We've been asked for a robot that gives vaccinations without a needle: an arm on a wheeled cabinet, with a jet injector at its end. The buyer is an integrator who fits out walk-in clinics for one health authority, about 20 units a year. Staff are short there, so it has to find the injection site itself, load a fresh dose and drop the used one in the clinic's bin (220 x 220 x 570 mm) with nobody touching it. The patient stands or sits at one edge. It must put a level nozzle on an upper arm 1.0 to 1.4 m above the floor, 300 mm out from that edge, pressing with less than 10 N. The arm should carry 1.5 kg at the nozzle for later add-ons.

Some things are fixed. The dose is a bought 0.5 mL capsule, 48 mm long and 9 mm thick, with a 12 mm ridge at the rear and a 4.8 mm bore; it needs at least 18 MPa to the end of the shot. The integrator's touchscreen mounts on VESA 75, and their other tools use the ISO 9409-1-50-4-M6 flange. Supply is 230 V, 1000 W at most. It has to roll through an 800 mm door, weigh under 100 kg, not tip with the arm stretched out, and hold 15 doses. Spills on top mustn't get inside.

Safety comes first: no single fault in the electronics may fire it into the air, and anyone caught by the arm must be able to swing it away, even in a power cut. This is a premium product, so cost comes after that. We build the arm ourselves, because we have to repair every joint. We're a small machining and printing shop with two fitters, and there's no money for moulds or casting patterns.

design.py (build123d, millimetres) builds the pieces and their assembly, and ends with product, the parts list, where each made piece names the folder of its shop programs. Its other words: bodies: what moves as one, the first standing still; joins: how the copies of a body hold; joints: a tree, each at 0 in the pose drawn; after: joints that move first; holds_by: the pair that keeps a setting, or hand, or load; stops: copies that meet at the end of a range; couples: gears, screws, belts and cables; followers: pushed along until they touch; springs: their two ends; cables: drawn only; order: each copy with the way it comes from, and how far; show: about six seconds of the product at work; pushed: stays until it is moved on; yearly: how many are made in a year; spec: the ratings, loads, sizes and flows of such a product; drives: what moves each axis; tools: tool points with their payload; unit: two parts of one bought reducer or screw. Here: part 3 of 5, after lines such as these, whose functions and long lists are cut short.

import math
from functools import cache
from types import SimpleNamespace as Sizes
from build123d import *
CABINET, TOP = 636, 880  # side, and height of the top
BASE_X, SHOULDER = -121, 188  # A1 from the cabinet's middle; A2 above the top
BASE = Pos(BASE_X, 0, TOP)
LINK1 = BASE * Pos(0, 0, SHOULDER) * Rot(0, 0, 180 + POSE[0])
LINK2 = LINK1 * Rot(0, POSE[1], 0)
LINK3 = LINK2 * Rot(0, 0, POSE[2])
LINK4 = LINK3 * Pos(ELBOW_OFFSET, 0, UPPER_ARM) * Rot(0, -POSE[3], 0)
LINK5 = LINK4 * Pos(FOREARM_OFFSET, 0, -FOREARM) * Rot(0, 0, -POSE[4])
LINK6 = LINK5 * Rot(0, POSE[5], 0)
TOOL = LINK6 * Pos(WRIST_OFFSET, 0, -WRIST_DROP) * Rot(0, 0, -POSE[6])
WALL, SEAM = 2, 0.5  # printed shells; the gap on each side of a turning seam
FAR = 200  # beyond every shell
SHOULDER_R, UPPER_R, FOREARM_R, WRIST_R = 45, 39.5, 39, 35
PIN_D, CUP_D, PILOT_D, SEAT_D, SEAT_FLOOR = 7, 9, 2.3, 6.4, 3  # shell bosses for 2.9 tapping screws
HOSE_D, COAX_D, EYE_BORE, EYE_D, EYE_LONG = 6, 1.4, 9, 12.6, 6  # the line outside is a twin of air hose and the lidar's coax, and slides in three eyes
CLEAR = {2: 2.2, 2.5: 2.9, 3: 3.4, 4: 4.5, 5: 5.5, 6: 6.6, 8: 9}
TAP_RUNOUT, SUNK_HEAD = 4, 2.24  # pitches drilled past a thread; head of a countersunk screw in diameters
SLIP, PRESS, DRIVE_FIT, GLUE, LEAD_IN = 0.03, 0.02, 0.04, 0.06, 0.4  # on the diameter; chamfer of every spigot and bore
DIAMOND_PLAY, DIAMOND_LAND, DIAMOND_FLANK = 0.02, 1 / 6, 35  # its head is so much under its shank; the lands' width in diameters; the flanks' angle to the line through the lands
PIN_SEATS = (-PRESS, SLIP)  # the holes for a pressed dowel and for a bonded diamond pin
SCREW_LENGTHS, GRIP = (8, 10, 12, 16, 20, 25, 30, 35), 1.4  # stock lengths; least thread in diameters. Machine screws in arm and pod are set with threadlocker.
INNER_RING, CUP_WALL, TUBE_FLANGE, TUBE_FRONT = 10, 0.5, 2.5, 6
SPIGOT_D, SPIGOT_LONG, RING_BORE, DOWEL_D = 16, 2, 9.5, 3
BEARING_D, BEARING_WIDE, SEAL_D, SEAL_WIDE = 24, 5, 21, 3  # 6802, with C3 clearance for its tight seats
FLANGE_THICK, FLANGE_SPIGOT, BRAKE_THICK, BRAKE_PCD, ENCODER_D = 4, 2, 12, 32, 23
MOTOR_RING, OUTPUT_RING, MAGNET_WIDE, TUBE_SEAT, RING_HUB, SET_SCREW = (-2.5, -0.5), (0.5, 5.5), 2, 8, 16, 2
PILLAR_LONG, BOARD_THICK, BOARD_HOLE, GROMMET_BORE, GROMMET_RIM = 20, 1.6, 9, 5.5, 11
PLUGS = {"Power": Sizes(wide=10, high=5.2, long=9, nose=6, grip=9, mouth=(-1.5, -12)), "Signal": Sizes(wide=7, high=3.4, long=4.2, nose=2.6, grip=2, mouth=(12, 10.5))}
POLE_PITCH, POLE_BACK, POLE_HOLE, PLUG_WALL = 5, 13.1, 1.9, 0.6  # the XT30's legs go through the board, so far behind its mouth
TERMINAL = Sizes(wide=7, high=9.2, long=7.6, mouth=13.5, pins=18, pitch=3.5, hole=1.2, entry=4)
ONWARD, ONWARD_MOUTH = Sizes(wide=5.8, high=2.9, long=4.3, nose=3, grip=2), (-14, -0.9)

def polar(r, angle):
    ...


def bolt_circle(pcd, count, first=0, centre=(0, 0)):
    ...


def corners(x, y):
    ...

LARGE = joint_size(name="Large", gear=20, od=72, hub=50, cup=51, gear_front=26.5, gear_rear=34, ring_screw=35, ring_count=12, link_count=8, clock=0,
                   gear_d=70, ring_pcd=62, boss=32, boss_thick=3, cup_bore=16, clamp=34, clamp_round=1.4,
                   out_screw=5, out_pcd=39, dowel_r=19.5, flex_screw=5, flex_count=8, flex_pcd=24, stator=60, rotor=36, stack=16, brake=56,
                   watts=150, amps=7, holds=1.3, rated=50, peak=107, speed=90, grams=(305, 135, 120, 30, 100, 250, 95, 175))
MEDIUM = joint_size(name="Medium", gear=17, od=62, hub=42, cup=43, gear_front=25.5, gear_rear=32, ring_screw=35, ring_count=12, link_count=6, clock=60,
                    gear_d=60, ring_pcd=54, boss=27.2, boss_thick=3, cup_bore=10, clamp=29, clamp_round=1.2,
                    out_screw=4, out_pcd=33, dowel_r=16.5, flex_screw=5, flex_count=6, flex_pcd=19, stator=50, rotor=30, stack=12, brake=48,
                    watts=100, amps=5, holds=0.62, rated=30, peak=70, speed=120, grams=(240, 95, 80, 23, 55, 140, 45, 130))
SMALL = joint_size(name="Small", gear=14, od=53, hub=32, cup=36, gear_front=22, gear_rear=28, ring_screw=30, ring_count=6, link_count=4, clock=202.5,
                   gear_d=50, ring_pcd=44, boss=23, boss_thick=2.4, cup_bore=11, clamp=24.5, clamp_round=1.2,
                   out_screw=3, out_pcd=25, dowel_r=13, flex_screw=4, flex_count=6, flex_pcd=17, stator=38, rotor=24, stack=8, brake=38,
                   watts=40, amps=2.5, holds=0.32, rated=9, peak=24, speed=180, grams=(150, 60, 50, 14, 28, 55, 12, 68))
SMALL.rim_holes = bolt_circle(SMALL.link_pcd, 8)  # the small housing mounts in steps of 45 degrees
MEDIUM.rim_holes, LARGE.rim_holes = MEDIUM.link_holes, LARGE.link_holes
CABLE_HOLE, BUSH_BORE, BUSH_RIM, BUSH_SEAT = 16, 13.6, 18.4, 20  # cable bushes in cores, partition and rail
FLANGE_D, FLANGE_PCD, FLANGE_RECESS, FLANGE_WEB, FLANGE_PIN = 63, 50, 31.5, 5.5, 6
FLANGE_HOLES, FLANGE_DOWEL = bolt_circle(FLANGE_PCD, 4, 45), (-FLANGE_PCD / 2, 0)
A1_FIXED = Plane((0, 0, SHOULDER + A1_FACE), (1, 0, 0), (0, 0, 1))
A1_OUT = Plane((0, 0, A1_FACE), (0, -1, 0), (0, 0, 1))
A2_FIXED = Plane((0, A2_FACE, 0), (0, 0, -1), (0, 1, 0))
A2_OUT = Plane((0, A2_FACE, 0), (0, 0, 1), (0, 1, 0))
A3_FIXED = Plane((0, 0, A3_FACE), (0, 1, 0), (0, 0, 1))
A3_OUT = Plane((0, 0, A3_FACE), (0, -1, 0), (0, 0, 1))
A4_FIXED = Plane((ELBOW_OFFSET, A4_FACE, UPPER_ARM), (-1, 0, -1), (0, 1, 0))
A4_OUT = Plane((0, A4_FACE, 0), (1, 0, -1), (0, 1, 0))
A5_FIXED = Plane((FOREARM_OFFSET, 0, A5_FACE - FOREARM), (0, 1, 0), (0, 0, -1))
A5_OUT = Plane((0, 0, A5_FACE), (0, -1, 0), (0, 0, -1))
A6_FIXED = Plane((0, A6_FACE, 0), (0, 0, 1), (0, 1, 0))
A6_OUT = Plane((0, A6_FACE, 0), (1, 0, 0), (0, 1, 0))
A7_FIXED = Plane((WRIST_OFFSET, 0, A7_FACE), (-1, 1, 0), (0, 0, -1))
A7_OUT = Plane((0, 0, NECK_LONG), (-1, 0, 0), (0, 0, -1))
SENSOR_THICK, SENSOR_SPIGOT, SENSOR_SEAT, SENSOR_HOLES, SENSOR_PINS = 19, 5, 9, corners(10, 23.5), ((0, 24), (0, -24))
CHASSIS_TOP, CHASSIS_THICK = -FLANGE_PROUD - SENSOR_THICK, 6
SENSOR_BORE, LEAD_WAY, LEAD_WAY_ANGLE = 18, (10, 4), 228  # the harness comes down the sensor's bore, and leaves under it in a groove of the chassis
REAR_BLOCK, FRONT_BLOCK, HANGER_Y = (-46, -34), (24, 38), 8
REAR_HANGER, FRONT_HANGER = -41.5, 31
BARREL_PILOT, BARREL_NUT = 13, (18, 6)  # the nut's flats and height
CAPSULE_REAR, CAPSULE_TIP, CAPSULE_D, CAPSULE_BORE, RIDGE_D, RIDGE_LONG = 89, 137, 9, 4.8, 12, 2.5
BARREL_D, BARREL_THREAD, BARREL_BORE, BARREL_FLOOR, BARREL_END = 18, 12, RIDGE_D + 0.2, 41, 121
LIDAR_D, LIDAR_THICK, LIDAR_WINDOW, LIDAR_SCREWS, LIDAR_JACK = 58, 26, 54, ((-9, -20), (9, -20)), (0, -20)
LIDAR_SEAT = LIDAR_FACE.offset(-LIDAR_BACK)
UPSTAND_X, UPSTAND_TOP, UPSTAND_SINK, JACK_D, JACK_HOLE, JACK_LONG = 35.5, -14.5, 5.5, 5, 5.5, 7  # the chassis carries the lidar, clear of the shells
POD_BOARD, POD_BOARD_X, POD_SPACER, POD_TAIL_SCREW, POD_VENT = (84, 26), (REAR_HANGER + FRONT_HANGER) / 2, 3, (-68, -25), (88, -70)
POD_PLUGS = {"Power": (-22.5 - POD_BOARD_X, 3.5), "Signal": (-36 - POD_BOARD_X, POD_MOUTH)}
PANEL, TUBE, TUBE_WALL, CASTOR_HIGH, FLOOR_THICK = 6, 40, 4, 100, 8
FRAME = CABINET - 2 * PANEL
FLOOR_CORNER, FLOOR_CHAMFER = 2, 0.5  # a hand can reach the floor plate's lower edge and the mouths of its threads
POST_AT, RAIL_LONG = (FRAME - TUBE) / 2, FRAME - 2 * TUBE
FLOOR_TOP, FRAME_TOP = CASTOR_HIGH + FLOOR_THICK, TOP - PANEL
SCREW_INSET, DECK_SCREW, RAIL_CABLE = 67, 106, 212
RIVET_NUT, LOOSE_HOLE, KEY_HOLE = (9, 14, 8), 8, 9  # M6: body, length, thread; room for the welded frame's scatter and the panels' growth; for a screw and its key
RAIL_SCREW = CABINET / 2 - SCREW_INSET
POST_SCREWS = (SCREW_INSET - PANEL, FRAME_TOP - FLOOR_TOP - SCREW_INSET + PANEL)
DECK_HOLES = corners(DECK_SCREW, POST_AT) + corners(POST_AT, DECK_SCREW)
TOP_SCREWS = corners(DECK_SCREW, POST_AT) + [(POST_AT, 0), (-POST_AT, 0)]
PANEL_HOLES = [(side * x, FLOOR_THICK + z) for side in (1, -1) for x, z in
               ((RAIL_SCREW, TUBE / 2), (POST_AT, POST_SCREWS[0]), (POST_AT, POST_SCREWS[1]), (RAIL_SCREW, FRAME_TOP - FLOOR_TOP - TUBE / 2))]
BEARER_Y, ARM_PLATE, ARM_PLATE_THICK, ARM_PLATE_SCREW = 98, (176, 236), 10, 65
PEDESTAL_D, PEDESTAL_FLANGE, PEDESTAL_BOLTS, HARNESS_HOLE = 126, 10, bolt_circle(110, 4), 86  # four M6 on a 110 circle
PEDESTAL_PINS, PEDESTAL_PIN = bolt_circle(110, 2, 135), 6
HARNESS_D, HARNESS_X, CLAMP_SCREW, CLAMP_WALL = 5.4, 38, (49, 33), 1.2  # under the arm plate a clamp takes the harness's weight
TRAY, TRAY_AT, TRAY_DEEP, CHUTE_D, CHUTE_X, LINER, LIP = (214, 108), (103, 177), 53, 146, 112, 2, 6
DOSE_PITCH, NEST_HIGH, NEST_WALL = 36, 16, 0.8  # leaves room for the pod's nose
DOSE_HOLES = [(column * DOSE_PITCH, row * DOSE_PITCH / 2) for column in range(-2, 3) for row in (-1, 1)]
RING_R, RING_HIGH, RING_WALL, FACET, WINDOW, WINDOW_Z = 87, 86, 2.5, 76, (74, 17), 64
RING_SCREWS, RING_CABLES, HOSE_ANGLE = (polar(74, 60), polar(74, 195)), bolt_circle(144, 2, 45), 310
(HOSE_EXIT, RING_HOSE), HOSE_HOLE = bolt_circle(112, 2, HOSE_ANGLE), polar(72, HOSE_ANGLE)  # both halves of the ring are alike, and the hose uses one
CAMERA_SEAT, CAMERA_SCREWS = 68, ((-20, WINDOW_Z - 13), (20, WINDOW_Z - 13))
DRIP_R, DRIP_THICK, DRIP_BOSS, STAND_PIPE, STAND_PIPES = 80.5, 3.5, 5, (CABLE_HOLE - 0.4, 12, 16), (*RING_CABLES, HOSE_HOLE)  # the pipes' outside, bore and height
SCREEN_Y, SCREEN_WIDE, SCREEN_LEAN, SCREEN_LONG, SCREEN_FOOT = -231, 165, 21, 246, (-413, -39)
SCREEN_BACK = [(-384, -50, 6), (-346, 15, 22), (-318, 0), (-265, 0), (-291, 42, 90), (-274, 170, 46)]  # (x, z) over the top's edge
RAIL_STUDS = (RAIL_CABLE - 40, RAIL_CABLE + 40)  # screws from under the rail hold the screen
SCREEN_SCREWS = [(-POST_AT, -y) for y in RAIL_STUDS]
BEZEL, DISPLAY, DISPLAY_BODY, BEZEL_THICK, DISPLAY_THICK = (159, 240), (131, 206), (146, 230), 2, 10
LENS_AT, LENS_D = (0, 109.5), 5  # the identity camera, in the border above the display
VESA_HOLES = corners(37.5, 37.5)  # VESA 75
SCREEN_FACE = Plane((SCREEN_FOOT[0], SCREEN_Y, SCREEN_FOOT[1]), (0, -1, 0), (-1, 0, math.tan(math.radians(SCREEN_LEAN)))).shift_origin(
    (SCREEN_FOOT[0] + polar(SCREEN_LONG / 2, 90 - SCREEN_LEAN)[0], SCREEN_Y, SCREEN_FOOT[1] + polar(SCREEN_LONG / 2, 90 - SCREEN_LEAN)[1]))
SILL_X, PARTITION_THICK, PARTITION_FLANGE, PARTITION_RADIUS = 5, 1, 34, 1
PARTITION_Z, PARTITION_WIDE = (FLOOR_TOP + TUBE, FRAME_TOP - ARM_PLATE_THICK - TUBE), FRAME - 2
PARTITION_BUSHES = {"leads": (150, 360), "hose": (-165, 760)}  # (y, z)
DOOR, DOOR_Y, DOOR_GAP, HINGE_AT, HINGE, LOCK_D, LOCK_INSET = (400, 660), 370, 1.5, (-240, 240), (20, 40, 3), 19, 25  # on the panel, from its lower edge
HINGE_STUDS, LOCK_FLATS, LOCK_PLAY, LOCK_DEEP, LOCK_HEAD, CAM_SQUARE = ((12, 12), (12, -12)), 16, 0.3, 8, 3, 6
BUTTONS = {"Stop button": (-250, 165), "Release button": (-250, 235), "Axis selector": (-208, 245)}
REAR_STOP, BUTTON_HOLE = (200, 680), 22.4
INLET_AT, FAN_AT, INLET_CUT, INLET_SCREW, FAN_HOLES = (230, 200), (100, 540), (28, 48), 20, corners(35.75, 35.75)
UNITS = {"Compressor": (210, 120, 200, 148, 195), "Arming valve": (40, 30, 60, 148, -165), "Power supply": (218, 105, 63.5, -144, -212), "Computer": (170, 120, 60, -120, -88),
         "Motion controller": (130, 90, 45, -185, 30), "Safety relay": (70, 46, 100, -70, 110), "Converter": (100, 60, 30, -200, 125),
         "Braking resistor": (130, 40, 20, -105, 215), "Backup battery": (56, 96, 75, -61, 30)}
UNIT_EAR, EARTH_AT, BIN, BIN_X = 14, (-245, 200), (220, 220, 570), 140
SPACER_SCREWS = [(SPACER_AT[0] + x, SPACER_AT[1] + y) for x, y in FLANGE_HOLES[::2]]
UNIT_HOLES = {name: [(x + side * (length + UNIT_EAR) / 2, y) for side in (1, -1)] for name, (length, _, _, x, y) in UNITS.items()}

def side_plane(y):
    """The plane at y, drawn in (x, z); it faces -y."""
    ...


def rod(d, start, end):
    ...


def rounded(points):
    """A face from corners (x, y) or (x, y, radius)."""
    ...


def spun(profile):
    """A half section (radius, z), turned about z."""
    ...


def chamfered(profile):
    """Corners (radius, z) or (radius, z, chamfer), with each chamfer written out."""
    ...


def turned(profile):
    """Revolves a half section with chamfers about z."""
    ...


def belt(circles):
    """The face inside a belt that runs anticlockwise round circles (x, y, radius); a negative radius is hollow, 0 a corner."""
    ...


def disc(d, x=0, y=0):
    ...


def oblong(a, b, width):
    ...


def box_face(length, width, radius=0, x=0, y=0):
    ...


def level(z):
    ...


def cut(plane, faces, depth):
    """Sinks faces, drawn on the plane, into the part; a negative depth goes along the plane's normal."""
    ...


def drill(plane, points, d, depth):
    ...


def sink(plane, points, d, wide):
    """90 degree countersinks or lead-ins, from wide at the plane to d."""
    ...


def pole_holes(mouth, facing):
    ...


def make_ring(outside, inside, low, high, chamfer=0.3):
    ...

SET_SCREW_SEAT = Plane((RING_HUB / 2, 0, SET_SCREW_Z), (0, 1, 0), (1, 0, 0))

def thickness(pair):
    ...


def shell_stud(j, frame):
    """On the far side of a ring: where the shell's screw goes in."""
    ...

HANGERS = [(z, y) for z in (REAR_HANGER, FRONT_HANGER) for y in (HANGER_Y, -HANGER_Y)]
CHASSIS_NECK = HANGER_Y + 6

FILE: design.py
def chassis_outline():
    rear, front, wing = REAR_BLOCK[0] - 1, UPSTAND_X + 8, 29
    side = [(front, CHASSIS_NECK), (23, CHASSIS_NECK, 6), (16, wing, 4), (-16, wing, 4), (-23, CHASSIS_NECK, 6), (rear, CHASSIS_NECK, 2)]
    return rounded(side + [(x, -y, *r) for x, y, *r in reversed(side)])


def lead_way():
    return oblong((0, 0), polar(FLANGE_D / 2 + 5, LEAD_WAY_ANGLE), LEAD_WAY[0])


def make_pod_chassis():
    """Hangs the injector under the force sensor, and holds the lidar true to it."""
    top, heads = level(CHASSIS_TOP), LIDAR_SEAT.offset(-UPSTAND_SINK).reverse()
    screws = [(x, -y) for x, y in LIDAR_SCREWS]
    with BuildPart() as chassis:
        extrude(top * chassis_outline(), -CHASSIS_THICK)
        extrude(top * box_face(8, 2 * CHASSIS_NECK, x=UPSTAND_X + 4), UPSTAND_TOP - CHASSIS_TOP)
        split(bisect_by=LIDAR_SEAT, keep=Keep.BOTTOM)
        cut(top, [lead_way()], LEAD_WAY[1])
        drill(top, SENSOR_HOLES, CLEAR[4], CHASSIS_THICK)
        for pin, fit in zip(SENSOR_PINS, PIN_SEATS):
            drill(top, [pin], DOWEL_D + fit, CHASSIS_THICK)
        drill(top, HANGERS, CLEAR[3], CHASSIS_THICK)
        sink(top, HANGERS, CLEAR[3], 3 * SUNK_HEAD)
        drill(LIDAR_SEAT, LIDAR_SCREWS, CLEAR[3], UPSTAND_SINK + 1)
        drill(LIDAR_SEAT, [LIDAR_JACK], JACK_HOLE, UPSTAND_SINK + 1)
        sink(heads.offset(0.8), screws, CLEAR[3], 3 * SUNK_HEAD + 1.6)
    return chassis.part


def make_force_sensor():
    """A stock ring sensor on the ISO 9409-1-50-4-M6 flange; the slip ring stands free in its bore."""
    spigot, under = (FLANGE_RECESS - SLIP) / 2, level(-SENSOR_THICK)
    with BuildPart() as sensor:
        turned([(SENSOR_BORE / 2, SENSOR_SPIGOT, 1), (spigot, SENSOR_SPIGOT, LEAD_IN), (spigot, 0), (FLANGE_D / 2, 0, 0.3), (FLANGE_D / 2, -SENSOR_THICK, 0.5), (SENSOR_BORE / 2, -SENSOR_THICK)])
        drill(level(0), FLANGE_HOLES, CLEAR[6], SENSOR_THICK)
        drill(level(-SENSOR_SEAT), FLANGE_HOLES, 10.6, SENSOR_THICK)
        drill(level(0), [(-FLANGE_DOWEL[0], 0)], FLANGE_PIN + SLIP, 5)  # its pin is bonded: pressing would overload the sensor
        drill(under, SENSOR_HOLES, 4, -8)
        drill(under, SENSOR_PINS, DOWEL_D + PRESS, -5.5)
    return sensor.part


def make_lidar():
    with BuildPart() as lidar:
        add(make_cylinder_unit(LIDAR_D, 0, LIDAR_THICK))
        extrude(disc(JACK_D, *LIDAR_JACK), -JACK_LONG)
        drill(level(0), LIDAR_SCREWS, 3, -5.5)
    return lidar.part


def make_cylinder_unit(d, low, high):
    with BuildPart() as unit:
        turned([(0, low), (d / 2, low, 0.3), (d / 2, high, 0.3), (0, high)])
    return unit.part


POD_BOARD_HOLES = [(REAR_HANGER - POD_BOARD_X, 0), (FRONT_HANGER - POD_BOARD_X, 0)]


def make_pod_board():
    with BuildPart() as board:
        extrude(box_face(*POD_BOARD, 3), BOARD_THICK)
        drill(level(BOARD_THICK), POD_BOARD_HOLES, 3.2, BOARD_THICK)
        drill(level(BOARD_THICK), pole_holes(POD_PLUGS["Power"], 90), POLE_HOLE, BOARD_THICK)
    return board.part


# ---------------------------------------------------------------- Cabinet
def square_tube(plane, length):
    extrude(plane * (box_face(TUBE, TUBE) - box_face(TUBE - 2 * TUBE_WALL, TUBE - 2 * TUBE_WALL)), length, dir=plane.z_dir)


def make_post():
    with BuildPart() as post:
        square_tube(Plane.XY, FRAME_TOP - FLOOR_TOP)
        for face in (side_plane(-TUBE / 2), Plane.YZ.offset(TUBE / 2)):
            drill(face, [(0, z) for z in POST_SCREWS], RIVET_NUT[0], TUBE_WALL)
    return post.part


def make_rail():
    with BuildPart() as rail:
        square_tube(Plane.YZ.offset(-RAIL_LONG / 2), RAIL_LONG)
        drill(side_plane(-TUBE / 2), [(RAIL_SCREW, 0), (-RAIL_SCREW, 0)], RIVET_NUT[0], TUBE_WALL)
        drill(level(TUBE / 2), [(DECK_SCREW, 0), (0, 0), (-DECK_SCREW, 0)], RIVET_NUT[0], TUBE_WALL)
        drill(level(TUBE / 2), [(RAIL_CABLE, 0)], CABLE_HOLE, TUBE)
        drill(level(TUBE / 2), [(x, 0) for x in RAIL_STUDS], CLEAR[4], TUBE_WALL)
        drill(level(-TUBE / 2), [(x, 0) for x in RAIL_STUDS], KEY_HOLE, -TUBE_WALL)
    return rail.part


BEARER_HOLES = [(BASE_X + ARM_PLATE_SCREW, 0), (BASE_X - ARM_PLATE_SCREW, 0)]


def make_bearer():
    with BuildPart() as bearer:
        square_tube(Plane.YZ.offset(-RAIL_LONG / 2), RAIL_LONG)
        drill(level(TUBE / 2), BEARER_HOLES, RIVET_NUT[0], TUBE_WALL)
        drill(level(-TUBE / 2), [(SILL_X, 0)], RIVET_NUT[0], -TUBE_WALL)
    return bearer.part


SILL_HOLES = [(0, BEARER_Y), (0, -BEARER_Y)]


def make_sill():
    with BuildPart() as sill:
        square_tube(side_plane(RAIL_LONG / 2), RAIL_LONG)
        drill(level(TUBE / 2), SILL_HOLES, RIVET_NUT[0], TUBE_WALL)
    return sill.part


PARTITION_MIDDLE = sum(PARTITION_Z) / 2
PARTITION_HOLES = [(y, z - PARTITION_MIDDLE) for y, z in PARTITION_BUSHES.values()]


def make_partition():
    """Lies on its web, with a flange bent up for the sill and one for the bearers."""
    half, t, r = thickness(PARTITION_Z) / 2, PARTITION_THICK, PARTITION_RADIUS
    side = [(half, 0, r + t), (half, PARTITION_FLANGE), (half - t, PARTITION_FLANGE), (half - t, t, r)]
    with BuildPart() as partition:
        extrude(Plane.YZ * rounded(side + [(-y, *rest) for y, *rest in reversed(side)]), PARTITION_WIDE / 2, both=True)
        drill(level(t), PARTITION_HOLES, CABLE_HOLE, t)
        drill(side_plane(-half), [(y, TUBE / 2) for _, y in SILL_HOLES], LOOSE_HOLE, 2 * half)
    return partition.part


FLOOR_THREADS = {8: corners(POST_AT, POST_AT), 6: SPACER_SCREWS, 5: [EARTH_AT], 4: [p for pair in UNIT_HOLES.values() for p in pair]}


def make_floor_plate():
    """Thick steel: it is the ballast that keeps the cabinet upright with the arm stretched"""
    with BuildPart() as plate:
        extrude(box_face(FRAME, FRAME, FLOOR_CORNER), FLOOR_THICK)
        chamfer(plate.edges().group_by(Axis.Z)[0], FLOOR_CHAMFER)
        drill(level(FLOOR_THICK), DECK_HOLES, LOOSE_HOLE, FLOOR_THICK)
        for size, points in FLOOR_THREADS.items():
            drill(level(FLOOR_THICK), points, size, FLOOR_THICK)
            sink(level(0).reverse(), [(x, -y) for x, y in points], size, size + 2 * FLOOR_CHAMFER)
    return plate.part


RING_HOLES = [(side * x, side * y) for side in (1, -1) for x, y in RING_SCREWS]
ARM_PLATE_HOLES = corners(ARM_PLATE_SCREW, BEARER_Y)


def make_arm_plate():
    top = level(ARM_PLATE_THICK)
    with BuildPart() as plate:
        extrude(box_face(*ARM_PLATE, 6), ARM_PLATE_THICK)
        drill(top, [(0, 0)], HARNESS_HOLE, ARM_PLATE_THICK)
        drill(top, STAND_PIPES, CABLE_HOLE, ARM_PLATE_THICK)
        drill(top, [CLAMP_SCREW], 4, ARM_PLATE_THICK)
        drill(top, PEDESTAL_BOLTS, 6, ARM_PLATE_THICK)
        for pin, fit in zip(PEDESTAL_PINS, PIN_SEATS):
            drill(top, [pin], PEDESTAL_PIN + fit, ARM_PLATE_THICK)
        drill(top, RING_HOLES, CLEAR[4], ARM_PLATE_THICK)
        drill(top, ARM_PLATE_HOLES, CLEAR[6], ARM_PLATE_THICK)
        sink(top, ARM_PLATE_HOLES, CLEAR[6], 6 * SUNK_HEAD)
    return plate.part


def top_panel_openings():
    arm = disc(PEDESTAL_D + 4) + oblong(*RING_CABLES, CABLE_HOLE) + oblong((0, 0), HOSE_HOLE, CABLE_HOLE)
    trays = [box_face(*TRAY, 4, TRAY_AT[0], side * TRAY_AT[1]) for side in (1, -1)]
    return [Pos(BASE_X, 0) * arm, *trays, disc(CHUTE_D, CHUTE_X), disc(BUSH_RIM + 3, -POST_AT, -RAIL_CABLE), *(disc(6, BASE_X + x, y) for x, y in RING_HOLES),
            *(disc(6, *p) for p in SCREEN_SCREWS), *(disc(BUTTON_HOLE, *p) for p in BUTTONS.values())]


def make_top_panel():
    with BuildPart() as panel:
        extrude(box_face(CABINET, CABINET, 1), PANEL)
        cut(level(PANEL), top_panel_openings(), PANEL)
        drill(level(PANEL), TOP_SCREWS, CLEAR[6], PANEL)
        sink(level(PANEL), TOP_SCREWS, CLEAR[6], 6 * SUNK_HEAD)
    return panel.part


def panel_outline(width):
    return box_face(width, FRAME_TOP - CASTOR_HIGH, y=(FRAME_TOP - CASTOR_HIGH) / 2)


def make_panel(width):
    with BuildPart() as panel:
        extrude(panel_outline(width), PANEL)
        drill(level(PANEL), PANEL_HOLES, LOOSE_HOLE, PANEL)
    return panel.part


INLET_HOLES = [(INLET_AT[0] + side * INLET_SCREW, INLET_AT[1]) for side in (1, -1)]
FAN_SCREWS = [(FAN_AT[0] + x, FAN_AT[1] + y) for x, y in FAN_HOLES]


def rear_panel_openings():
    """Second stop button, mains inlet, the fan's grille and the slots where the air comes in"""
    grille = [oblong((FAN_AT[0] - half, FAN_AT[1] + y), (FAN_AT[0] + half, FAN_AT[1] + y), 6) for y, half in ((-24, 20), (-12, 30), (0, 33), (12, 30), (24, 20))]
    slots = [oblong((60, y), (220, y), 6) for y in range(90, 140, 12)]
    return [disc(BUTTON_HOLE, *REAR_STOP), box_face(*INLET_CUT, 2, *INLET_AT), *grille, *slots, *(disc(CLEAR[4], *p) for p in FAN_SCREWS)]


def make_rear_panel():
    with BuildPart() as panel:
        add(make_panel(FRAME))
        cut(level(PANEL), rear_panel_openings(), PANEL)
        drill(level(PANEL), INLET_HOLES, CLEAR[3], PANEL)
    return panel.part


HINGE_X, DOOR_LOCK = (DOOR[0] - DOOR_GAP) / 2, (LOCK_INSET - DOOR[0] / 2, DOOR_Y)


def door_outline(gap):
    return box_face(DOOR[0] - 2 * gap, DOOR[1] - 2 * gap, 8 - gap, y=DOOR_Y)


def hinge_holes(side):
    """side: 1 on the panel, -1 on the door."""
    return [(HINGE_X + side * x, DOOR_Y + at + y) for at in HINGE_AT for x, y in HINGE_STUDS]


def make_door_panel():
    with BuildPart() as panel:
        add(make_panel(CABINET))
        cut(level(PANEL), [door_outline(0)], PANEL)
        drill(level(PANEL), hinge_holes(1), CLEAR[4], PANEL)
    return panel.part


def double_d(play=0):
    """The cam lock's 19 x 16 body, which can't turn in its hole."""
    return (disc(LOCK_D + play) & box_face(2 * LOCK_D, LOCK_FLATS + play)).face()

def make_door():
    """Shuts against the lower rail."""
    with BuildPart() as door:
        extrude(door_outline(DOOR_GAP), PANEL)
        drill(level(PANEL), hinge_holes(-1), CLEAR[4], PANEL)
        cut(level(PANEL), [Pos(*DOOR_LOCK) * double_d(LOCK_PLAY)], PANEL)
    return door.part


DOSE_SOCKET = CAPSULE_TIP - BARREL_END - 2


def make_dose_tray():
    """A closed basin, bonded under the top, that takes a nest of doses."""
    length, width = TRAY
    deep = TRAY_DEEP - PANEL
    with BuildPart() as tray:
        extrude(box_face(length + 2 * LINER, width + 2 * LINER, 4 + LINER), -deep - LINER)
        extrude(box_face(length + 2 * LIP, width + 2 * LIP, 4 + LIP), -3)
        cut(level(0), [box_face(length, width, 4)], deep)
    return tray.part


def make_dose_nest():
    """The doses come in it sterile, nose down in closed wells, for the muzzle to pick up; it is lifted out by two finger holes and used once."""
    length, width, top = TRAY[0] - 0.6, TRAY[1] - 0.6, level(NEST_HIGH)
    with BuildPart() as nest:
        extrude(box_face(length, width, 4), NEST_HIGH)
        cut(level(0), [box_face(length - 2 * NEST_WALL, width - 2 * NEST_WALL, 4 - NEST_WALL)], NEST_WALL - NEST_HIGH)
        extrude([disc(CAPSULE_D + 0.6 + 2 * NEST_WALL, *p) for p in DOSE_HOLES], NEST_HIGH)
        drill(top, DOSE_HOLES, CAPSULE_D + 0.6, DOSE_SOCKET - 6)
        add([Pos(*p, NEST_HIGH - DOSE_SOCKET) * Solid.make_cone(3.03, CAPSULE_D / 2 + 0.3, 6) for p in DOSE_HOLES], mode=Mode.SUBTRACT)
        drill(top, DOSE_HOLES, 4, NEST_HIGH - NEST_WALL)
        drill(top, [(side * (length / 2 - 14), 0) for side in (1, -1)], 18, NEST_WALL)
    return nest.part


def make_waste_chute():
    r = CHUTE_D / 2
    with BuildPart() as chute:
        turned([(r, 0), (r + LIP + 2, 0), (r + LIP + 2, -3), (r + LINER, -3), (r + LINER, -61), (40 + LINER, -111), (40 + LINER, -125), (40, -125), (40, -110), (r, -60)])
    return chute.part


def make_drip_collar():
    """What runs in under the camera ring, or down the shoulder, runs off it and back out on the top."""
    (outside, bore, high), inner, rim, under = STAND_PIPE, PEDESTAL_D / 2 + 0.1, PEDESTAL_FLANGE - PANEL, -PANEL - ARM_PLATE_THICK - 1
    with BuildPart() as collar:
        turned([(inner, 0, 0.8), (DRIP_R, 0), (DRIP_R, DRIP_THICK, 0.8), (inner + 3, DRIP_THICK), (inner + 1.5, rim), (inner, rim)])
        extrude([disc(10, *p) for p in RING_HOLES], DRIP_BOSS)
        add([Pos(*p) * make_ring(outside, bore, under, high, 0.5) for p in STAND_PIPES])
        drill(level(DRIP_BOSS), STAND_PIPES, bore, DRIP_BOSS)
        drill(level(DRIP_BOSS), RING_HOLES, CLEAR[4], DRIP_BOSS)
    return collar.part


def ring_body(wall):
    """The camera ring, with a flat and a ramp under each of its four windows."""
    r, top, flat = RING_R - wall, RING_HIGH - wall, FACET - wall
    body = spun([(0, -wall), (r - 3, -wall), (r, 24, 120), (r - 3, top, 17 - wall), (0, top)])
    facet = Solid.extrude(side_plane(60) * rounded([(flat, RING_HIGH + 1), (flat, WINDOW_Z - 10 - wall / 2), (flat + 15, WINDOW_Z - 23 - wall / 2), (flat + 15, RING_HIGH + 1)]), (0, -120, 0))
    return body.cut(*(Rot(0, 0, angle) * facet for angle in range(0, 360, 90)))


def camera_plane(angle, r):
    return Plane((*polar(r, angle), 0), (*polar(1, angle + 90), 0), (*polar(1, angle), 0))


RING_CAMERAS = (90, 180)


def make_camera_ring_half():
    eye, rib = EYE_BORE / 2 + 0.2, DRIP_BOSS + 7
    bosses = [rod(10, (*p, DRIP_BOSS), (*p, DRIP_BOSS + 14)) for p in RING_SCREWS] + [rod(4, (*p, rib), (p[0] * 1.2, p[1] * 1.2, rib)) for p in RING_SCREWS]
    bosses += [rod(2 * EYE_BORE - 1, (*RING_HOSE, RING_HIGH - 8), (*RING_HOSE, RING_HIGH))]
    bosses += [camera_plane(angle, CAMERA_SEAT) * rod(PIN_D, (*p, 0), (*p, 30)) for angle in RING_CAMERAS for p in CAMERA_SCREWS]
    with BuildPart() as ring:
        add(ring_body(0))
        add(ring_body(RING_WALL).cut(*bosses), mode=Mode.SUBTRACT)
        drill(level(RING_HIGH), [(0, 0)], 2 * SHOULDER_R + 2, 10)
        add(Pos(*RING_HOSE, RING_HIGH) * spun([(0, -10), (eye, -10), (eye, 0, 3), (EYE_BORE, 0), (EYE_BORE, 1), (0, 1)]), mode=Mode.SUBTRACT)  # the line's fairlead
        drill(level(DRIP_BOSS), RING_SCREWS, 3.3, -12.5)
        for angle in RING_CAMERAS:
            cut(camera_plane(angle, RING_R), [window_outline(0)], RING_R - CAMERA_SEAT)
            drill(camera_plane(angle, CAMERA_SEAT), CAMERA_SCREWS, PILOT_D, -8.3)
        split(bisect_by=Plane((*polar(0.1, 135), 0), z_dir=(-1, 1, 0)), keep=Keep.TOP)
    return ring.part


def window_outline(play):
    half = (WINDOW[0] - WINDOW[1]) / 2
    return oblong((-half, WINDOW_Z), (half, WINDOW_Z), WINDOW[1] - play)


def make_depth_camera():
    """z = 0 lies on the ring's bosses; two infrared eyes, a projector and a colour camera look along z."""
    front = FACET - CAMERA_SEAT - SEAM
    with BuildPart() as camera:
        extrude(level(-4) * window_outline(1), front + 4, dir=(0, 0, 1))
        extrude(box_face(52, 14, 2, y=WINDOW_Z - 11), -2)
        drill(level(0), CAMERA_SCREWS, 3.2, 2)
        drill(level(front), [(x, WINDOW_Z) for x in (-27, -11, 8, 25)], 7, 0.6)
    return camera.part


def screen_outline():
    top = [a + b for a, b in zip(SCREEN_FOOT, polar(SCREEN_LONG, 90 - SCREEN_LEAN))]
    return rounded([(*top, 2), (*SCREEN_FOOT, 2), *SCREEN_BACK])


def make_screen_housing():
    near, seat, wall = SCREEN_Y - SCREEN_WIDE / 2, SCREEN_FACE.offset(-BEZEL_THICK - DISPLAY_THICK), 3
    room = Solid.extrude(side_plane(near + wall) * Face(screen_outline().outer_wire().offset_2d(-wall - 1)), (0, SCREEN_WIDE - 2 * wall, 0))
    bosses = [seat * rod(13, (*p, 0), (*p, -FAR)) for p in VESA_HOLES] + [Solid.extrude(level(-1) * box_face(90, 14, 0, *p), (0, 0, 17)) for p in SCREEN_SCREWS]
    with BuildPart() as housing:
        extrude(side_plane(near) * screen_outline(), SCREEN_WIDE, dir=(0, 1, 0))
        fillet([e for e in housing.edges() if abs(abs(e.center().Y - SCREEN_Y) - SCREEN_WIDE / 2) < 0.01], 1.8)
        add(room.cut(*bosses), mode=Mode.SUBTRACT)
        cut(SCREEN_FACE, [box_face(BEZEL[0] + 1, BEZEL[1] + 1, 2)], BEZEL_THICK + 0.3)
        cut(SCREEN_FACE, [box_face(DISPLAY_BODY[0] + 1, DISPLAY_BODY[1] + 1, 2)], BEZEL_THICK + DISPLAY_THICK)
        drill(seat, VESA_HOLES, CLEAR[4], SEAT_FLOOR)
        drill(seat.offset(-SEAT_FLOOR), VESA_HOLES, 8.5, FAR)
        drill(level(0), SCREEN_SCREWS, 5, -10.5)
        drill(level(0), [(-POST_AT, -RAIL_CABLE)], CABLE_HOLE, -6)
    return housing.part


BEZEL_WINDOW = (DISPLAY[0] + 0.6, DISPLAY[1] + 0.6)


def bezel_openings():
    return [box_face(*BEZEL_WINDOW), disc(LENS_D + 1, *LENS_AT)]


def make_bezel():
    with BuildPart() as bezel:
        extrude(box_face(*BEZEL, 2), BEZEL_THICK)
        cut(level(BEZEL_THICK), bezel_openings(), BEZEL_THICK)
    return bezel.part


# ---------------------------------------------------------------- Bought units and standard parts
def make_touchscreen():
    with BuildPart() as screen:
        extrude(box_face(*DISPLAY), -BEZEL_THICK)
        extrude(level(-BEZEL_THICK) * box_face(*DISPLAY_BODY, 2), -DISPLAY_THICK)
        extrude(level(-BEZEL_THICK) * disc(LENS_D, *LENS_AT), BEZEL_THICK - SEAM)
        drill(level(-BEZEL_THICK - DISPLAY_THICK), VESA_HOLES, 4, -6)
    return screen.part


CASTOR_WHEEL, CASTOR_TRAIL = 75, 22


def make_castor_fork():
    with BuildPart() as fork:
        extrude(disc(48), -12)
        extrude(disc(8), 15)
        cheek = belt([(CASTOR_TRAIL, CASTOR_WHEEL / 2 - CASTOR_HIGH, 10), (24, -11, 0), (-20, -11, 0)])
        extrude([side_plane(y) * cheek for y in (-13, 16)], 3, dir=(0, -1, 0))
        extrude(level(-11) * box_face(34, 26, 3, 34), -4)  # the brake's pedal
        add(rod(8, (CASTOR_TRAIL, -17, CASTOR_WHEEL / 2 - CASTOR_HIGH), (CASTOR_TRAIL, 17, CASTOR_WHEEL / 2 - CASTOR_HIGH)))
    return fork.part


def make_castor_wheel():
    return make_ring(CASTOR_WHEEL, 8.1, -12.5, 12.5, 3)


def make_unit(name):
    """A cased unit with a mounting ear at each end."""
    length, width, height, *_ = UNITS[name]
    with BuildPart() as unit:
        extrude(box_face(length + 2 * UNIT_EAR, width, 3), 2)
        if name == "Compressor":  # receiver below, motor with its terminal box and pump head on top
            add([rod(width - 10, (-length / 2, 0, width / 2 - 4), (length / 2, 0, width / 2 - 4)), rod(70, (-70, 0, 140), (70, 0, 140)), rod(50, (40, 0, 140), (40, 0, height))])
            extrude(level(140) * box_face(40, 36, 3, -20), height - 140)
        else:
            extrude(box_face(length, width, 3), height)
            cut(level(height), [box_face(length - 20, 3, y=y) for y in range(-int(width / 2) + 10, int(width / 2) - 5, 10)], 2)
        drill(level(2), [(side * (length + UNIT_EAR) / 2, 0) for side in (1, -1)], CLEAR[4], 2)
    return unit.part


def make_waste_bin():
    with BuildPart() as bin_:
        extrude(box_face(*BIN[:2], 25), BIN[2])
        cut(level(BIN[2]), [box_face(BIN[0] - 4, BIN[1] - 4, 23)], BIN[2] - 2)
    return bin_.part


def make_stop_button():
    with BuildPart() as button:
        turned([(0, 34), (20, 34, 4), (20, 22), (10, 20), (10, 10), (15, 10), (15, 0), (11, 0), (11, -20), (10, -20), (10, -48), (0, -48)])
    return button.part


def make_release_button():
    with BuildPart() as button:
        turned([(0, 8), (11, 8), (11, 10), (15, 10, 1), (15, 0), (11, 0), (11, -20), (10, -20), (10, -48), (0, -48)])
    return button.part


def make_axis_selector():
    with BuildPart() as selector:
        add(make_release_button())
        cut(level(8), [box_face(2, 9)], 10)
    return selector.part


def make_hinge_leaf(fixed):
    """The pin lies along y, over the gap between panel and door; the fixed leaf has the outer knuckles and the pin."""
    (wide, long, thick), side = HINGE, 1 if fixed else -1
    knuckles = [(-long / 2, -long / 4 - 0.1), (long / 4 + 0.1, long / 2)] if fixed else [(-long / 4, long / 4)]
    with BuildPart() as leaf:
        extrude(box_face(wide - thick - 0.3, long, 1, side * (wide + thick + 0.3) / 2), thick)
        for low, high in knuckles:
            extrude(side_plane(high) * (disc(2 * thick, 0, thick) + box_face(2 * thick, thick, 0, side * thick, thick / 2)), high - low, dir=(0, -1, 0))
        add(rod(thick + 0.1 * (not fixed), (0, -long / 2, thick), (0, long / 2, thick)), mode=Mode.ADD if fixed else Mode.SUBTRACT)
        extrude([disc(4, side * x, y) for x, y in HINGE_STUDS], -2 * PANEL)
    return leaf.part


def make_door_lock():
    """Its head lies outside, and its nut inside; z = 0 lies on the door's inner face."""
    with BuildPart() as lock:
        add(make_cylinder_unit(24, PANEL, PANEL + LOCK_HEAD))
        extrude(level(PANEL) * double_d(), PANEL + LOCK_DEEP, dir=(0, 0, -1))
        drill(level(PANEL + LOCK_HEAD), [(0, 0)], 12.1, PANEL + LOCK_HEAD + LOCK_DEEP)
    return lock.part


CAM_FACES = (-LOCK_DEEP - 2.1, -LOCK_DEEP - 0.1)


def make_door_lock_plug():
    with BuildPart() as plug:
        add(make_cylinder_unit(12, CAM_FACES[1], PANEL + LOCK_HEAD))
        extrude(level(CAM_FACES[1]) * box_face(CAM_SQUARE, CAM_SQUARE), 0.2 - thickness(CAM_FACES))
        drill(level(CAM_FACES[0]), [(0, 0)], 4, -9)
        cut(level(PANEL + LOCK_HEAD), [box_face(2, 7)], 8)
    return plug.part


def make_door_cam():
    """Cranked, to turn behind the panel."""
    reach, (back, front) = LOCK_INSET + 12, CAM_FACES
    with BuildPart() as cam:
        extrude(side_plane(0) * rounded([(8, front), (8, back), (-16, back), (-20, -2.1), (-reach, -2.1), (-reach, -0.1), (-19, -0.1), (-15, front)]), 8, both=True)
        cut(level(front), [box_face(CAM_SQUARE + 0.05, CAM_SQUARE + 0.05)], thickness(CAM_FACES))
    return cam.part


def make_mains_inlet():
    """IEC 60320 C14, with switch and fuse."""
    with BuildPart() as inlet:
        extrude(box_face(2 * INLET_SCREW + 10, INLET_CUT[1] + 6, 4), 2.5)
        extrude(box_face(INLET_CUT[0] - 0.6, INLET_CUT[1] - 0.6, 2), -32)
        cut(level(2.5), [rounded([(12, -20), (12, -8), (7, -4), (-7, -4), (-12, -8), (-12, -20)])], 17)
        drill(level(2.5), [(INLET_SCREW, 0), (-INLET_SCREW, 0)], CLEAR[3], 2.5)
    return inlet.part


def make_fan():
    with BuildPart() as fan:
        extrude(box_face(80, 80, 4), -25)
        cut(level(0), (disc(76) - disc(32) - box_face(80, 4) - box_face(4, 80)).faces(), 25)
        drill(level(0), FAN_HOLES, CLEAR[4], 25)
    return fan.part


CAP_HEADS = {2: (3.8, 1.5), 2.5: (4.5, 2), 3: (5.5, 2.5), 4: (7, 3), 5: (8.5, 4), 6: (10, 5)}  # head, key
BUTTON_HEADS = {3: (5.7, 1.65, 2), 4: (7.6, 2.2, 2.5), 6: (10.5, 3.3, 4)}  # head, height, key
TAPPING_HEADS = {2.9: (5.5, 2.4), 4.2: (8, 3.5)}


def hex_socket(key, top, depth):
    cut(level(top), [rounded(bolt_circle(key / math.cos(math.pi / 6), 6))], depth)


def make_cap_screw(d, length):
    head, key = CAP_HEADS[d]
    with BuildPart() as screw:
        turned([(0, -length), (d / 2, -length, 0.12 * d), (d / 2, 0), (head / 2, 0), (head / 2, d, 0.1 * d), (0, d)])
        hex_socket(key, d, 0.55 * d)
    return screw.part


def make_button_screw(d, length):
    head, high, key = BUTTON_HEADS[d]
    with BuildPart() as screw:
        add(spun([(0, -length), (d / 2, -length), (d / 2, 0), (head / 2, 0), (head / 2, 0.15 * high), (0.41 * head, 0.72 * high, 0.25 * head), (0.2 * head, high), (0, high)]))
        hex_socket(key * 0.95, high, 0.6 * high)
    return screw.part


def make_flanged_screw():
    """ISO 7380-2, M6 x 20."""
    with BuildPart() as screw:
        add(make_button_screw(6, 20))
        turned([(4, 0), (6.8, 0), (6.8, 1.2, 0.5), (4, 1.2)])
    return screw.part


def make_lock_nut(d):
    flats, body, high = {3: (5.5, 2.4, 4), 4: (7, 3.2, 5)}[d]
    with BuildPart() as nut:
        extrude(rounded(bolt_circle(flats / math.cos(math.pi / 6), 6)), body)
        turned([(0, body), (0.47 * flats, body), (0.47 * flats, high, 0.4), (0, high)])
        drill(level(high), [(0, 0)], d, high)
    return nut.part


def make_barrel_nut():
    flats, high = BARREL_NUT
    across = flats / math.cos(math.pi / 6)
    with BuildPart() as nut:
        extrude(rounded(bolt_circle(across, 6)), high)
        add(spun(chamfered([(0, 0), (flats / 2 + 2, 0, 2), (flats / 2 + 2, high, 2), (0, high)])), mode=Mode.INTERSECT)
        drill(level(high), [(0, 0)], BARREL_THREAD, high)
    return nut.part


def make_rivet_nut():
    """As set: flush with the tube, and upset behind its wall."""
    d, long, thread = RIVET_NUT
    r, bulge = d / 2 + 0.02, d / 2 + 2
    with BuildPart() as nut:
        turned([(3.5, 0), (r, 0), (r, -TUBE_WALL), (bulge, -TUBE_WALL), (bulge, thread - long), (r, thread - long), (r, -long, 0.5), (3, -long),
                (3, thread - long), (3.5, thread - long)])
    return nut.part


def make_harness_clamp():
    """z = 0 lies on the plate, and the screw stands at the origin."""
    r, reach = HARNESS_D / 2 + CLAMP_WALL, CLAMP_SCREW[0] - HARNESS_X
    with BuildPart() as clamp:
        extrude(side_plane(0) * (disc(2 * r, -reach, r) + box_face(reach + 5, 2, 0, (5 - reach) / 2, 1) - disc(HARNESS_D + 0.04, -reach, r)), 5, both=True)
        drill(level(2), [(0, 0)], CLEAR[4], 2)
    return clamp.part


def make_sunk_screw(d, length):
    head = SUNK_HEAD * d
    with BuildPart() as screw:
        turned([(0, -length), (d / 2, -length, 0.1 * d), (d / 2, (d - head) / 2), (head / 2, 0), (0, 0)])
        hex_socket(0.65 * d, 0, 0.45 * d)
    return screw.part


def make_set_screw(d, length):
    with BuildPart() as screw:
        turned([(0, -length), (d / 2, -length, 0.12 * d), (d / 2, 0), (0, 0)])
        hex_socket(0.45 * d, 0, 0.39 * length)
    return screw.part


def make_tapping_screw(d, length):
    head, high = TAPPING_HEADS[d]
    with BuildPart() as screw:
        turned([(0, -length), (0.1 * d, -length), (d / 2, 0.8 * d - length), (d / 2, 0), (head / 2, 0), (head / 2, high, 0.4 * high), (0, high)])
    return screw.part


def make_diamond_pin(d, length):
    """z = 0 lies in the joint, between the round shank and the relieved head; the lands face along y."""
    half, head, land = length / 2, (d - DIAMOND_PLAY) / 2, DIAMOND_LAND * d / 2
    shoulder = math.sqrt(head ** 2 - land ** 2)
    waist = land + shoulder * math.tan(math.radians(DIAMOND_FLANK))
    with BuildPart() as pin:
        turned([(0, -half), (d / 2, -half, 0.3), (d / 2, 0), (head, 0), (head, half, LEAD_IN), (0, half)])
        cut(level(half), [rounded([(side * x, y) for x, y in ((waist, 0), (land, shoulder), (land, d), (d, d), (d, -d), (land, -d), (land, -shoulder))]) for side in (1, -1)], half)
    return pin.part


def make_o_ring(bore, cord):
    with BuildPart() as ring:
        Torus((bore + cord) / 2, cord / 2)
    return ring.part


# ---------------------------------------------------------------- Layout: where each copy goes, what joins it, and the order of assembly
LINKS = ("cabinet", "shoulder", "upper arm", "elbow", "forearm root", "forearm", "wrist", "tool")
AXES = [Sizes(name=f"A{k + 1}", size=size, fixed=fixed * plane.location, out=moving * out.location, on=LINKS[k], moves=LINKS[k + 1], sense=sense)
        for k, (size, fixed, plane, moving, out, sense) in enumerate((
            (LARGE, BASE, A1_FIXED, LINK1, A1_OUT, 1), (LARGE, LINK1, A2_FIXED, LINK2, A2_OUT, 1), (MEDIUM, LINK2, A3_FIXED, LINK3, A3_OUT, 1),
            (MEDIUM, LINK3, A4_FIXED, LINK4, A4_OUT, -1), (SMALL, LINK4, A5_FIXED, LINK5, A5_OUT, 1), (SMALL, LINK5, A6_FIXED, LINK6, A6_OUT, 1),
            (SMALL, LINK6, A7_FIXED, TOOL, A7_OUT, 1)))]
A1, A2, A3, A4, A5, A6, A7 = AXES
SLIP_RINGS = (A3, A5, A7)
PLACES, BODIES, JOINS = {}, {body: [] for body in LINKS}, []
WORLD, FLIP, UP, DOWN, NEAR, AWAY = Location(), Rot(180, 0, 0), (0, 0, 1), (0, 0, -1), (0, 1, 0), (0, -1, 0)
FROM_NEAR, FROM_FAR = Rot(-90, 0, 0), Rot(90, 0, 0)  # a screw with its head toward +y, or -y


def point(frame, *p):
    return [round(v, 4) for v in (frame * Pos(*p)).position]


def way(frame, *d):
    return [round(v, 6) for v in (frame * Pos(*d)).position - frame.position]


def put(piece, body, *places):
    """Adds copies of a piece to a body, and gives their names."""
    known = PLACES.setdefault(piece, [])
    names = [f"{piece}-{len(known) + k + 1}" for k in range(len(places))]
    known.extend(places)
    BODIES.setdefault(body, []).extend(names)
    return names


def pattern(frame, points, z=0, turn=WORLD):
    return [frame * Pos(*p, z) * turn for p in points]


def side_pattern(frame, points, y, turn):
    return [frame * Pos(x, y, z) * turn for x, z in points]


def clocking(frame, at):
    """The place of a diamond pin, with its lands across the line to the frame's origin."""
    return frame * Pos(*at) * Rot(0, 0, math.degrees(math.atan2(at[1], at[0])))


def step(copies, frame=None, side=UP, travel=40):
    return {"put": copies, "from": way(frame, *side), "travel": travel} if frame else {"put": copies}


def path_step(copies, frame, *moves):
    """The moves lead from the copies' place outward."""
    return {"put": copies, "path": [way(frame, *move) for move in moves]}


def group(name, *steps):
    return {"group": name, "steps": list(steps)}


def join(kind, copies, *others):
    JOINS.extend([copy, other, kind] for copy in copies for other in others)
    return copies


def lay_plugs(body, board, mouths, *approach):
    """The steps that put a board's sockets on it, and those that plug the harness in."""
    sockets = {name: join("solder", put(f"{name} socket", body, mouth), board) for name, mouth in mouths.items()}
    return ([step(sockets[name], mouth, UP, 10) for name, mouth in mouths.items()],
            [path_step(join("press", put(f"{name} plug", body, mouth), *sockets[name]), mouth, (PLUGS[name].nose + 1, 0, 0), *approach) for name, mouth in mouths.items()])


def lay_joint(a):
    """Builds one joint aside, as the group of its name."""
    j, f, o, spinning, size = a.size, a.fixed, a.out, f"{a.name} rotor", a.size.name
    brake_face, encoder_face = f * Pos(0, 0, -j.rear - FLANGE_THICK), f * Pos(0, 0, -j.brake_back)
    shaft, housing, flange = put(f"{size} rotor shaft", spinning, f), put(f"{size} housing", a.on, f), put(f"{size} rear flange", a.on, f)
    a.rotor, a.stator = join("glue", put(f"{size} rotor", spinning, f), *shaft), join("glue", put(f"{size} stator", a.on, f), *housing)
    a.generator, a.flexspline = join("press", put(f"{size} wave generator", spinning, f), *shaft), put(f"{size} flexspline", a.moves, o)
    front, rear = (join("press", put("Bearing inner ring", spinning, seat), *shaft) + join("press", put("Bearing outer ring", a.on, seat), *bore)
                   for seat, bore in ((f * Pos(0, 0, -j.motor_front), []), (f * Pos(0, 0, FLANGE_SPIGOT - j.rear - BEARING_WIDE), flange)))
    steady = join("press", put("Steady bush", spinning, encoder_face * Pos(0, 0, -MOTOR_RING[1])), *shaft)
    brake = put(f"Brake body {j.brake}", a.on, brake_face) + join("press", put(f"Brake disc {j.brake}", spinning, brake_face), *shaft)
    inner, tube = put(f"{size} output inner ring", a.moves, o), put(f"{size} cable tube", a.moves, o)
    a.housing, board = housing, put(f"{size} driver board", a.on, f * Pos(0, 0, -j.board) * FLIP)
    a.parts_side = f * Pos(0, 0, -j.board - BOARD_THICK) * FLIP
    a.mouths = {name: a.parts_side * Pos(*p.mouth) for name, p in PLUGS.items()}
    approach = ((0, 0, 12), (-80, 0, 0)) if a in SLIP_RINGS else ()  # beside a core's beam, plugs come in from its open side
    sockets, a.plugs = lay_plugs(a.on, *board, a.mouths, *approach)
    a.terminal, a.onward = a.parts_side * Pos(TERMINAL.mouth, 0) * Rot(0, 0, 180), a.parts_side * Pos(*ONWARD_MOUTH)
    onward, a.grommet = join("solder", put("Onward socket", a.on, a.onward), *board), join("snap", put("Board grommet", a.on, a.parts_side), *board)
    a.onward_plug = path_step(join("press", put("Onward plug", a.on, a.onward), *onward), a.onward, (ONWARD.nose + 1, 0, 0), *approach)
    return [
        group(f"{a.name} motor shaft", step(shaft), step(steady, f, DOWN, 10), step(a.rotor, f, DOWN, 50), step(front, f, UP), step(rear, f, DOWN)),
        group(f"{a.name} gear",
              step(put(f"{size} output outer ring", a.on, f) + inner),
              step(join("press", put("Dowel 3x10", a.moves, o * Pos(*j.dowel, -5)), *inner), o, UP, 10),
              step(a.flexspline, o, DOWN),
              step(tube, o, DOWN),
              step(put(f"Cap screw M{j.flex_screw}x12", a.moves, *pattern(o, j.flex_holes, -j.flex_seat - TUBE_FLANGE, FLIP)), o, DOWN, 100),
              step(put(f"{size} circular spline", a.on, f), f, DOWN, 80)),
        group(f"{a.name} driver", step(board), *sockets, step(onward, a.onward, UP, 10), step(join("solder", put("Terminal", a.on, a.terminal), *board), a.terminal, UP, 10),
              step(a.grommet, a.parts_side, UP, 10)),
        group(a.name,
              step(housing),
              step(join("press", put("Dowel 3x10", a.on, f * Pos(*j.clock_pin, -j.rear - 5)), *housing), f, DOWN, 10),
              step(join("press", put("Shaft seal", a.on, f * Pos(0, 0, -j.gear_rear - 1 - SEAL_WIDE)), *housing), f, UP, 30),
              step(a.stator, f, DOWN),
              step(put("Bearing shim", a.on, f * Pos(0, 0, BEARING_WIDE - j.motor_front)), f, DOWN),
              step([f"@{a.name} motor shaft"], f, DOWN, 60),
              step(flange, f, DOWN),
              step(put("Pillar", a.on, *pattern(brake_face, j.pillars, 0, FLIP)), f, DOWN),
              step(brake, f, DOWN),
              step(join("glue", put("Motor encoder ring", spinning, encoder_face), *shaft), f, DOWN),
              step(a.generator, f, UP, 30),
              step([f"@{a.name} gear"], f, UP, 100),
              step(put(f"Cap screw M3x{j.ring_screw}", a.on, *pattern(f, j.ring_holes, -j.head_seat)), f, UP, 45),
              step(put("Output encoder ring", a.moves, encoder_face), f, DOWN),
              step(put("Set screw M2x4", a.moves, encoder_face * SET_SCREW_SEAT.offset(-SLIP / 2).location), f, (1, 0, 0), 10),
              step(put("Encoder head", a.on, encoder_face), f, DOWN),
              step(put("Cap screw M2.5x20", a.on, *pattern(encoder_face, j.brake_holes, -3, FLIP)), f, DOWN),
              step([f"@{a.name} driver"], f, DOWN),
              step(put("Cap screw M2.5x6", a.on, *pattern(f, j.pillars, -j.board - BOARD_THICK, FLIP)), f, DOWN, 10))]


def screw_length(d, through):
    return next(length for length in SCREW_LENGTHS if length >= through + GRIP * d)


def mount_joint(a, thick, holes=None):
    """The joint goes into its core's pilot bore, and is screwed to it from behind."""
    length = screw_length(3, thick)
    screws = put(f"Cap screw M3x{length}", a.on, *pattern(a.fixed, holes or a.size.link_holes, -a.size.rear - thick, FLIP))
    return [step([f"@{a.name}"], a.fixed, UP, 35), step(screws, a.fixed, DOWN, length + 1)]


def bush(a, core, thick):
    return step(join("glue", put("Cable bush", a.moves, a.out * Pos(0, 0, thick)), f"{core} core-1"), a.out, UP, 10)


def slip_ring(a, core):
    """It goes in from the output's side, with its tube and leads first."""
    body, rotor = join("glue", put("Slip ring body", a.moves, a.out), core), put("Slip ring rotor", a.on, a.fixed)
    tube = join("press", join("glue", put(f"{a.size.name} torque tube", a.on, a.fixed), *rotor), *a.grommet)
    return [group(f"{a.name} slip ring", step(body + rotor), step(tube, a.out, DOWN, 20)), step([f"@{a.name} slip ring"], a.out, UP, a.size.board + 20), a.onward_plug]


def grommet(name, frame, c, side):
    return [step(join("glue", put(f"{name} grommet", name.lower(), frame), f"{name} core-1"), frame, side)] if c.window else []


def mount_core(a, core, thick):
    """A core goes on a joint's output, over spigot and dowel."""
    length = screw_length(a.size.out_screw, thick)
    screws = put(f"Cap screw M{a.size.out_screw}x{length}", a.moves, *pattern(a.out, a.size.out_holes, thick))
    return [step(core, a.out, UP, 30), step(screws, a.out, UP, length + 1)]


def lay_roll_link(name, before, after, frame, c, thick):
    """A link that stands on a roll joint and carries a pitch joint."""
    way_in = slip_ring(before, f"{name} core-1") if before in SLIP_RINGS else [bush(before, name, thickness(c.slab))]
    return [*mount_core(before, put(f"{name} core", before.moves, frame), thickness(c.slab)), *way_in, *grommet(name, frame, c, AWAY),
            *lay_joint(after), *mount_joint(after, thick), *after.plugs, after.onward_plug]


def roll_link_shells(name, frame, c, seat):
    body = name.lower()
    return [step(put(f"{name} cover", body, frame), frame, NEAR, 80), step(put(f"{name} shell", body, frame), frame, AWAY, 80),
            step(put("Tapping screw 2.9x25", body, *side_pattern(frame, c.screws, seat - SEAT_FLOOR, FROM_FAR)), frame, AWAY, 60)]


def lay_pitch_link(name, before, after, frame, c, holes=None):
    """A link that hangs beside a pitch joint and carries a roll joint."""
    return [*lay_joint(after), group(name, step(put(f"{name} core", before.moves, frame)), *grommet(name, frame, c, NEAR), *mount_joint(after, thickness(c.slab), holes)),
            *mount_core(before, [f"@{name}"], thickness(c.plate)), bush(before, name, thickness(c.plate) - c.sunk), *after.plugs]


def pitch_link_shell(name, frame, a, plane, side=AWAY):
    body, seat = name.lower(), -a.size.rim_d / 2 - 1.5
    return [step(put(f"{name} shell", body, frame), frame, side, 100),
            step(put("Button screw M3x6", body, *side_pattern(frame, [shell_stud(a.size, plane)], seat, FROM_FAR)), frame, AWAY, 10)]


def pitch_link_cover(name, frame, c):
    body = name.lower()
    return [step(put(f"{name} cover", body, frame), frame, NEAR, 80),
            step(put("Tapping screw 2.9x16", body, *side_pattern(frame, c.screws, c.plate[0] + SEAT_FLOOR, FROM_FAR)), frame, AWAY, 20)]
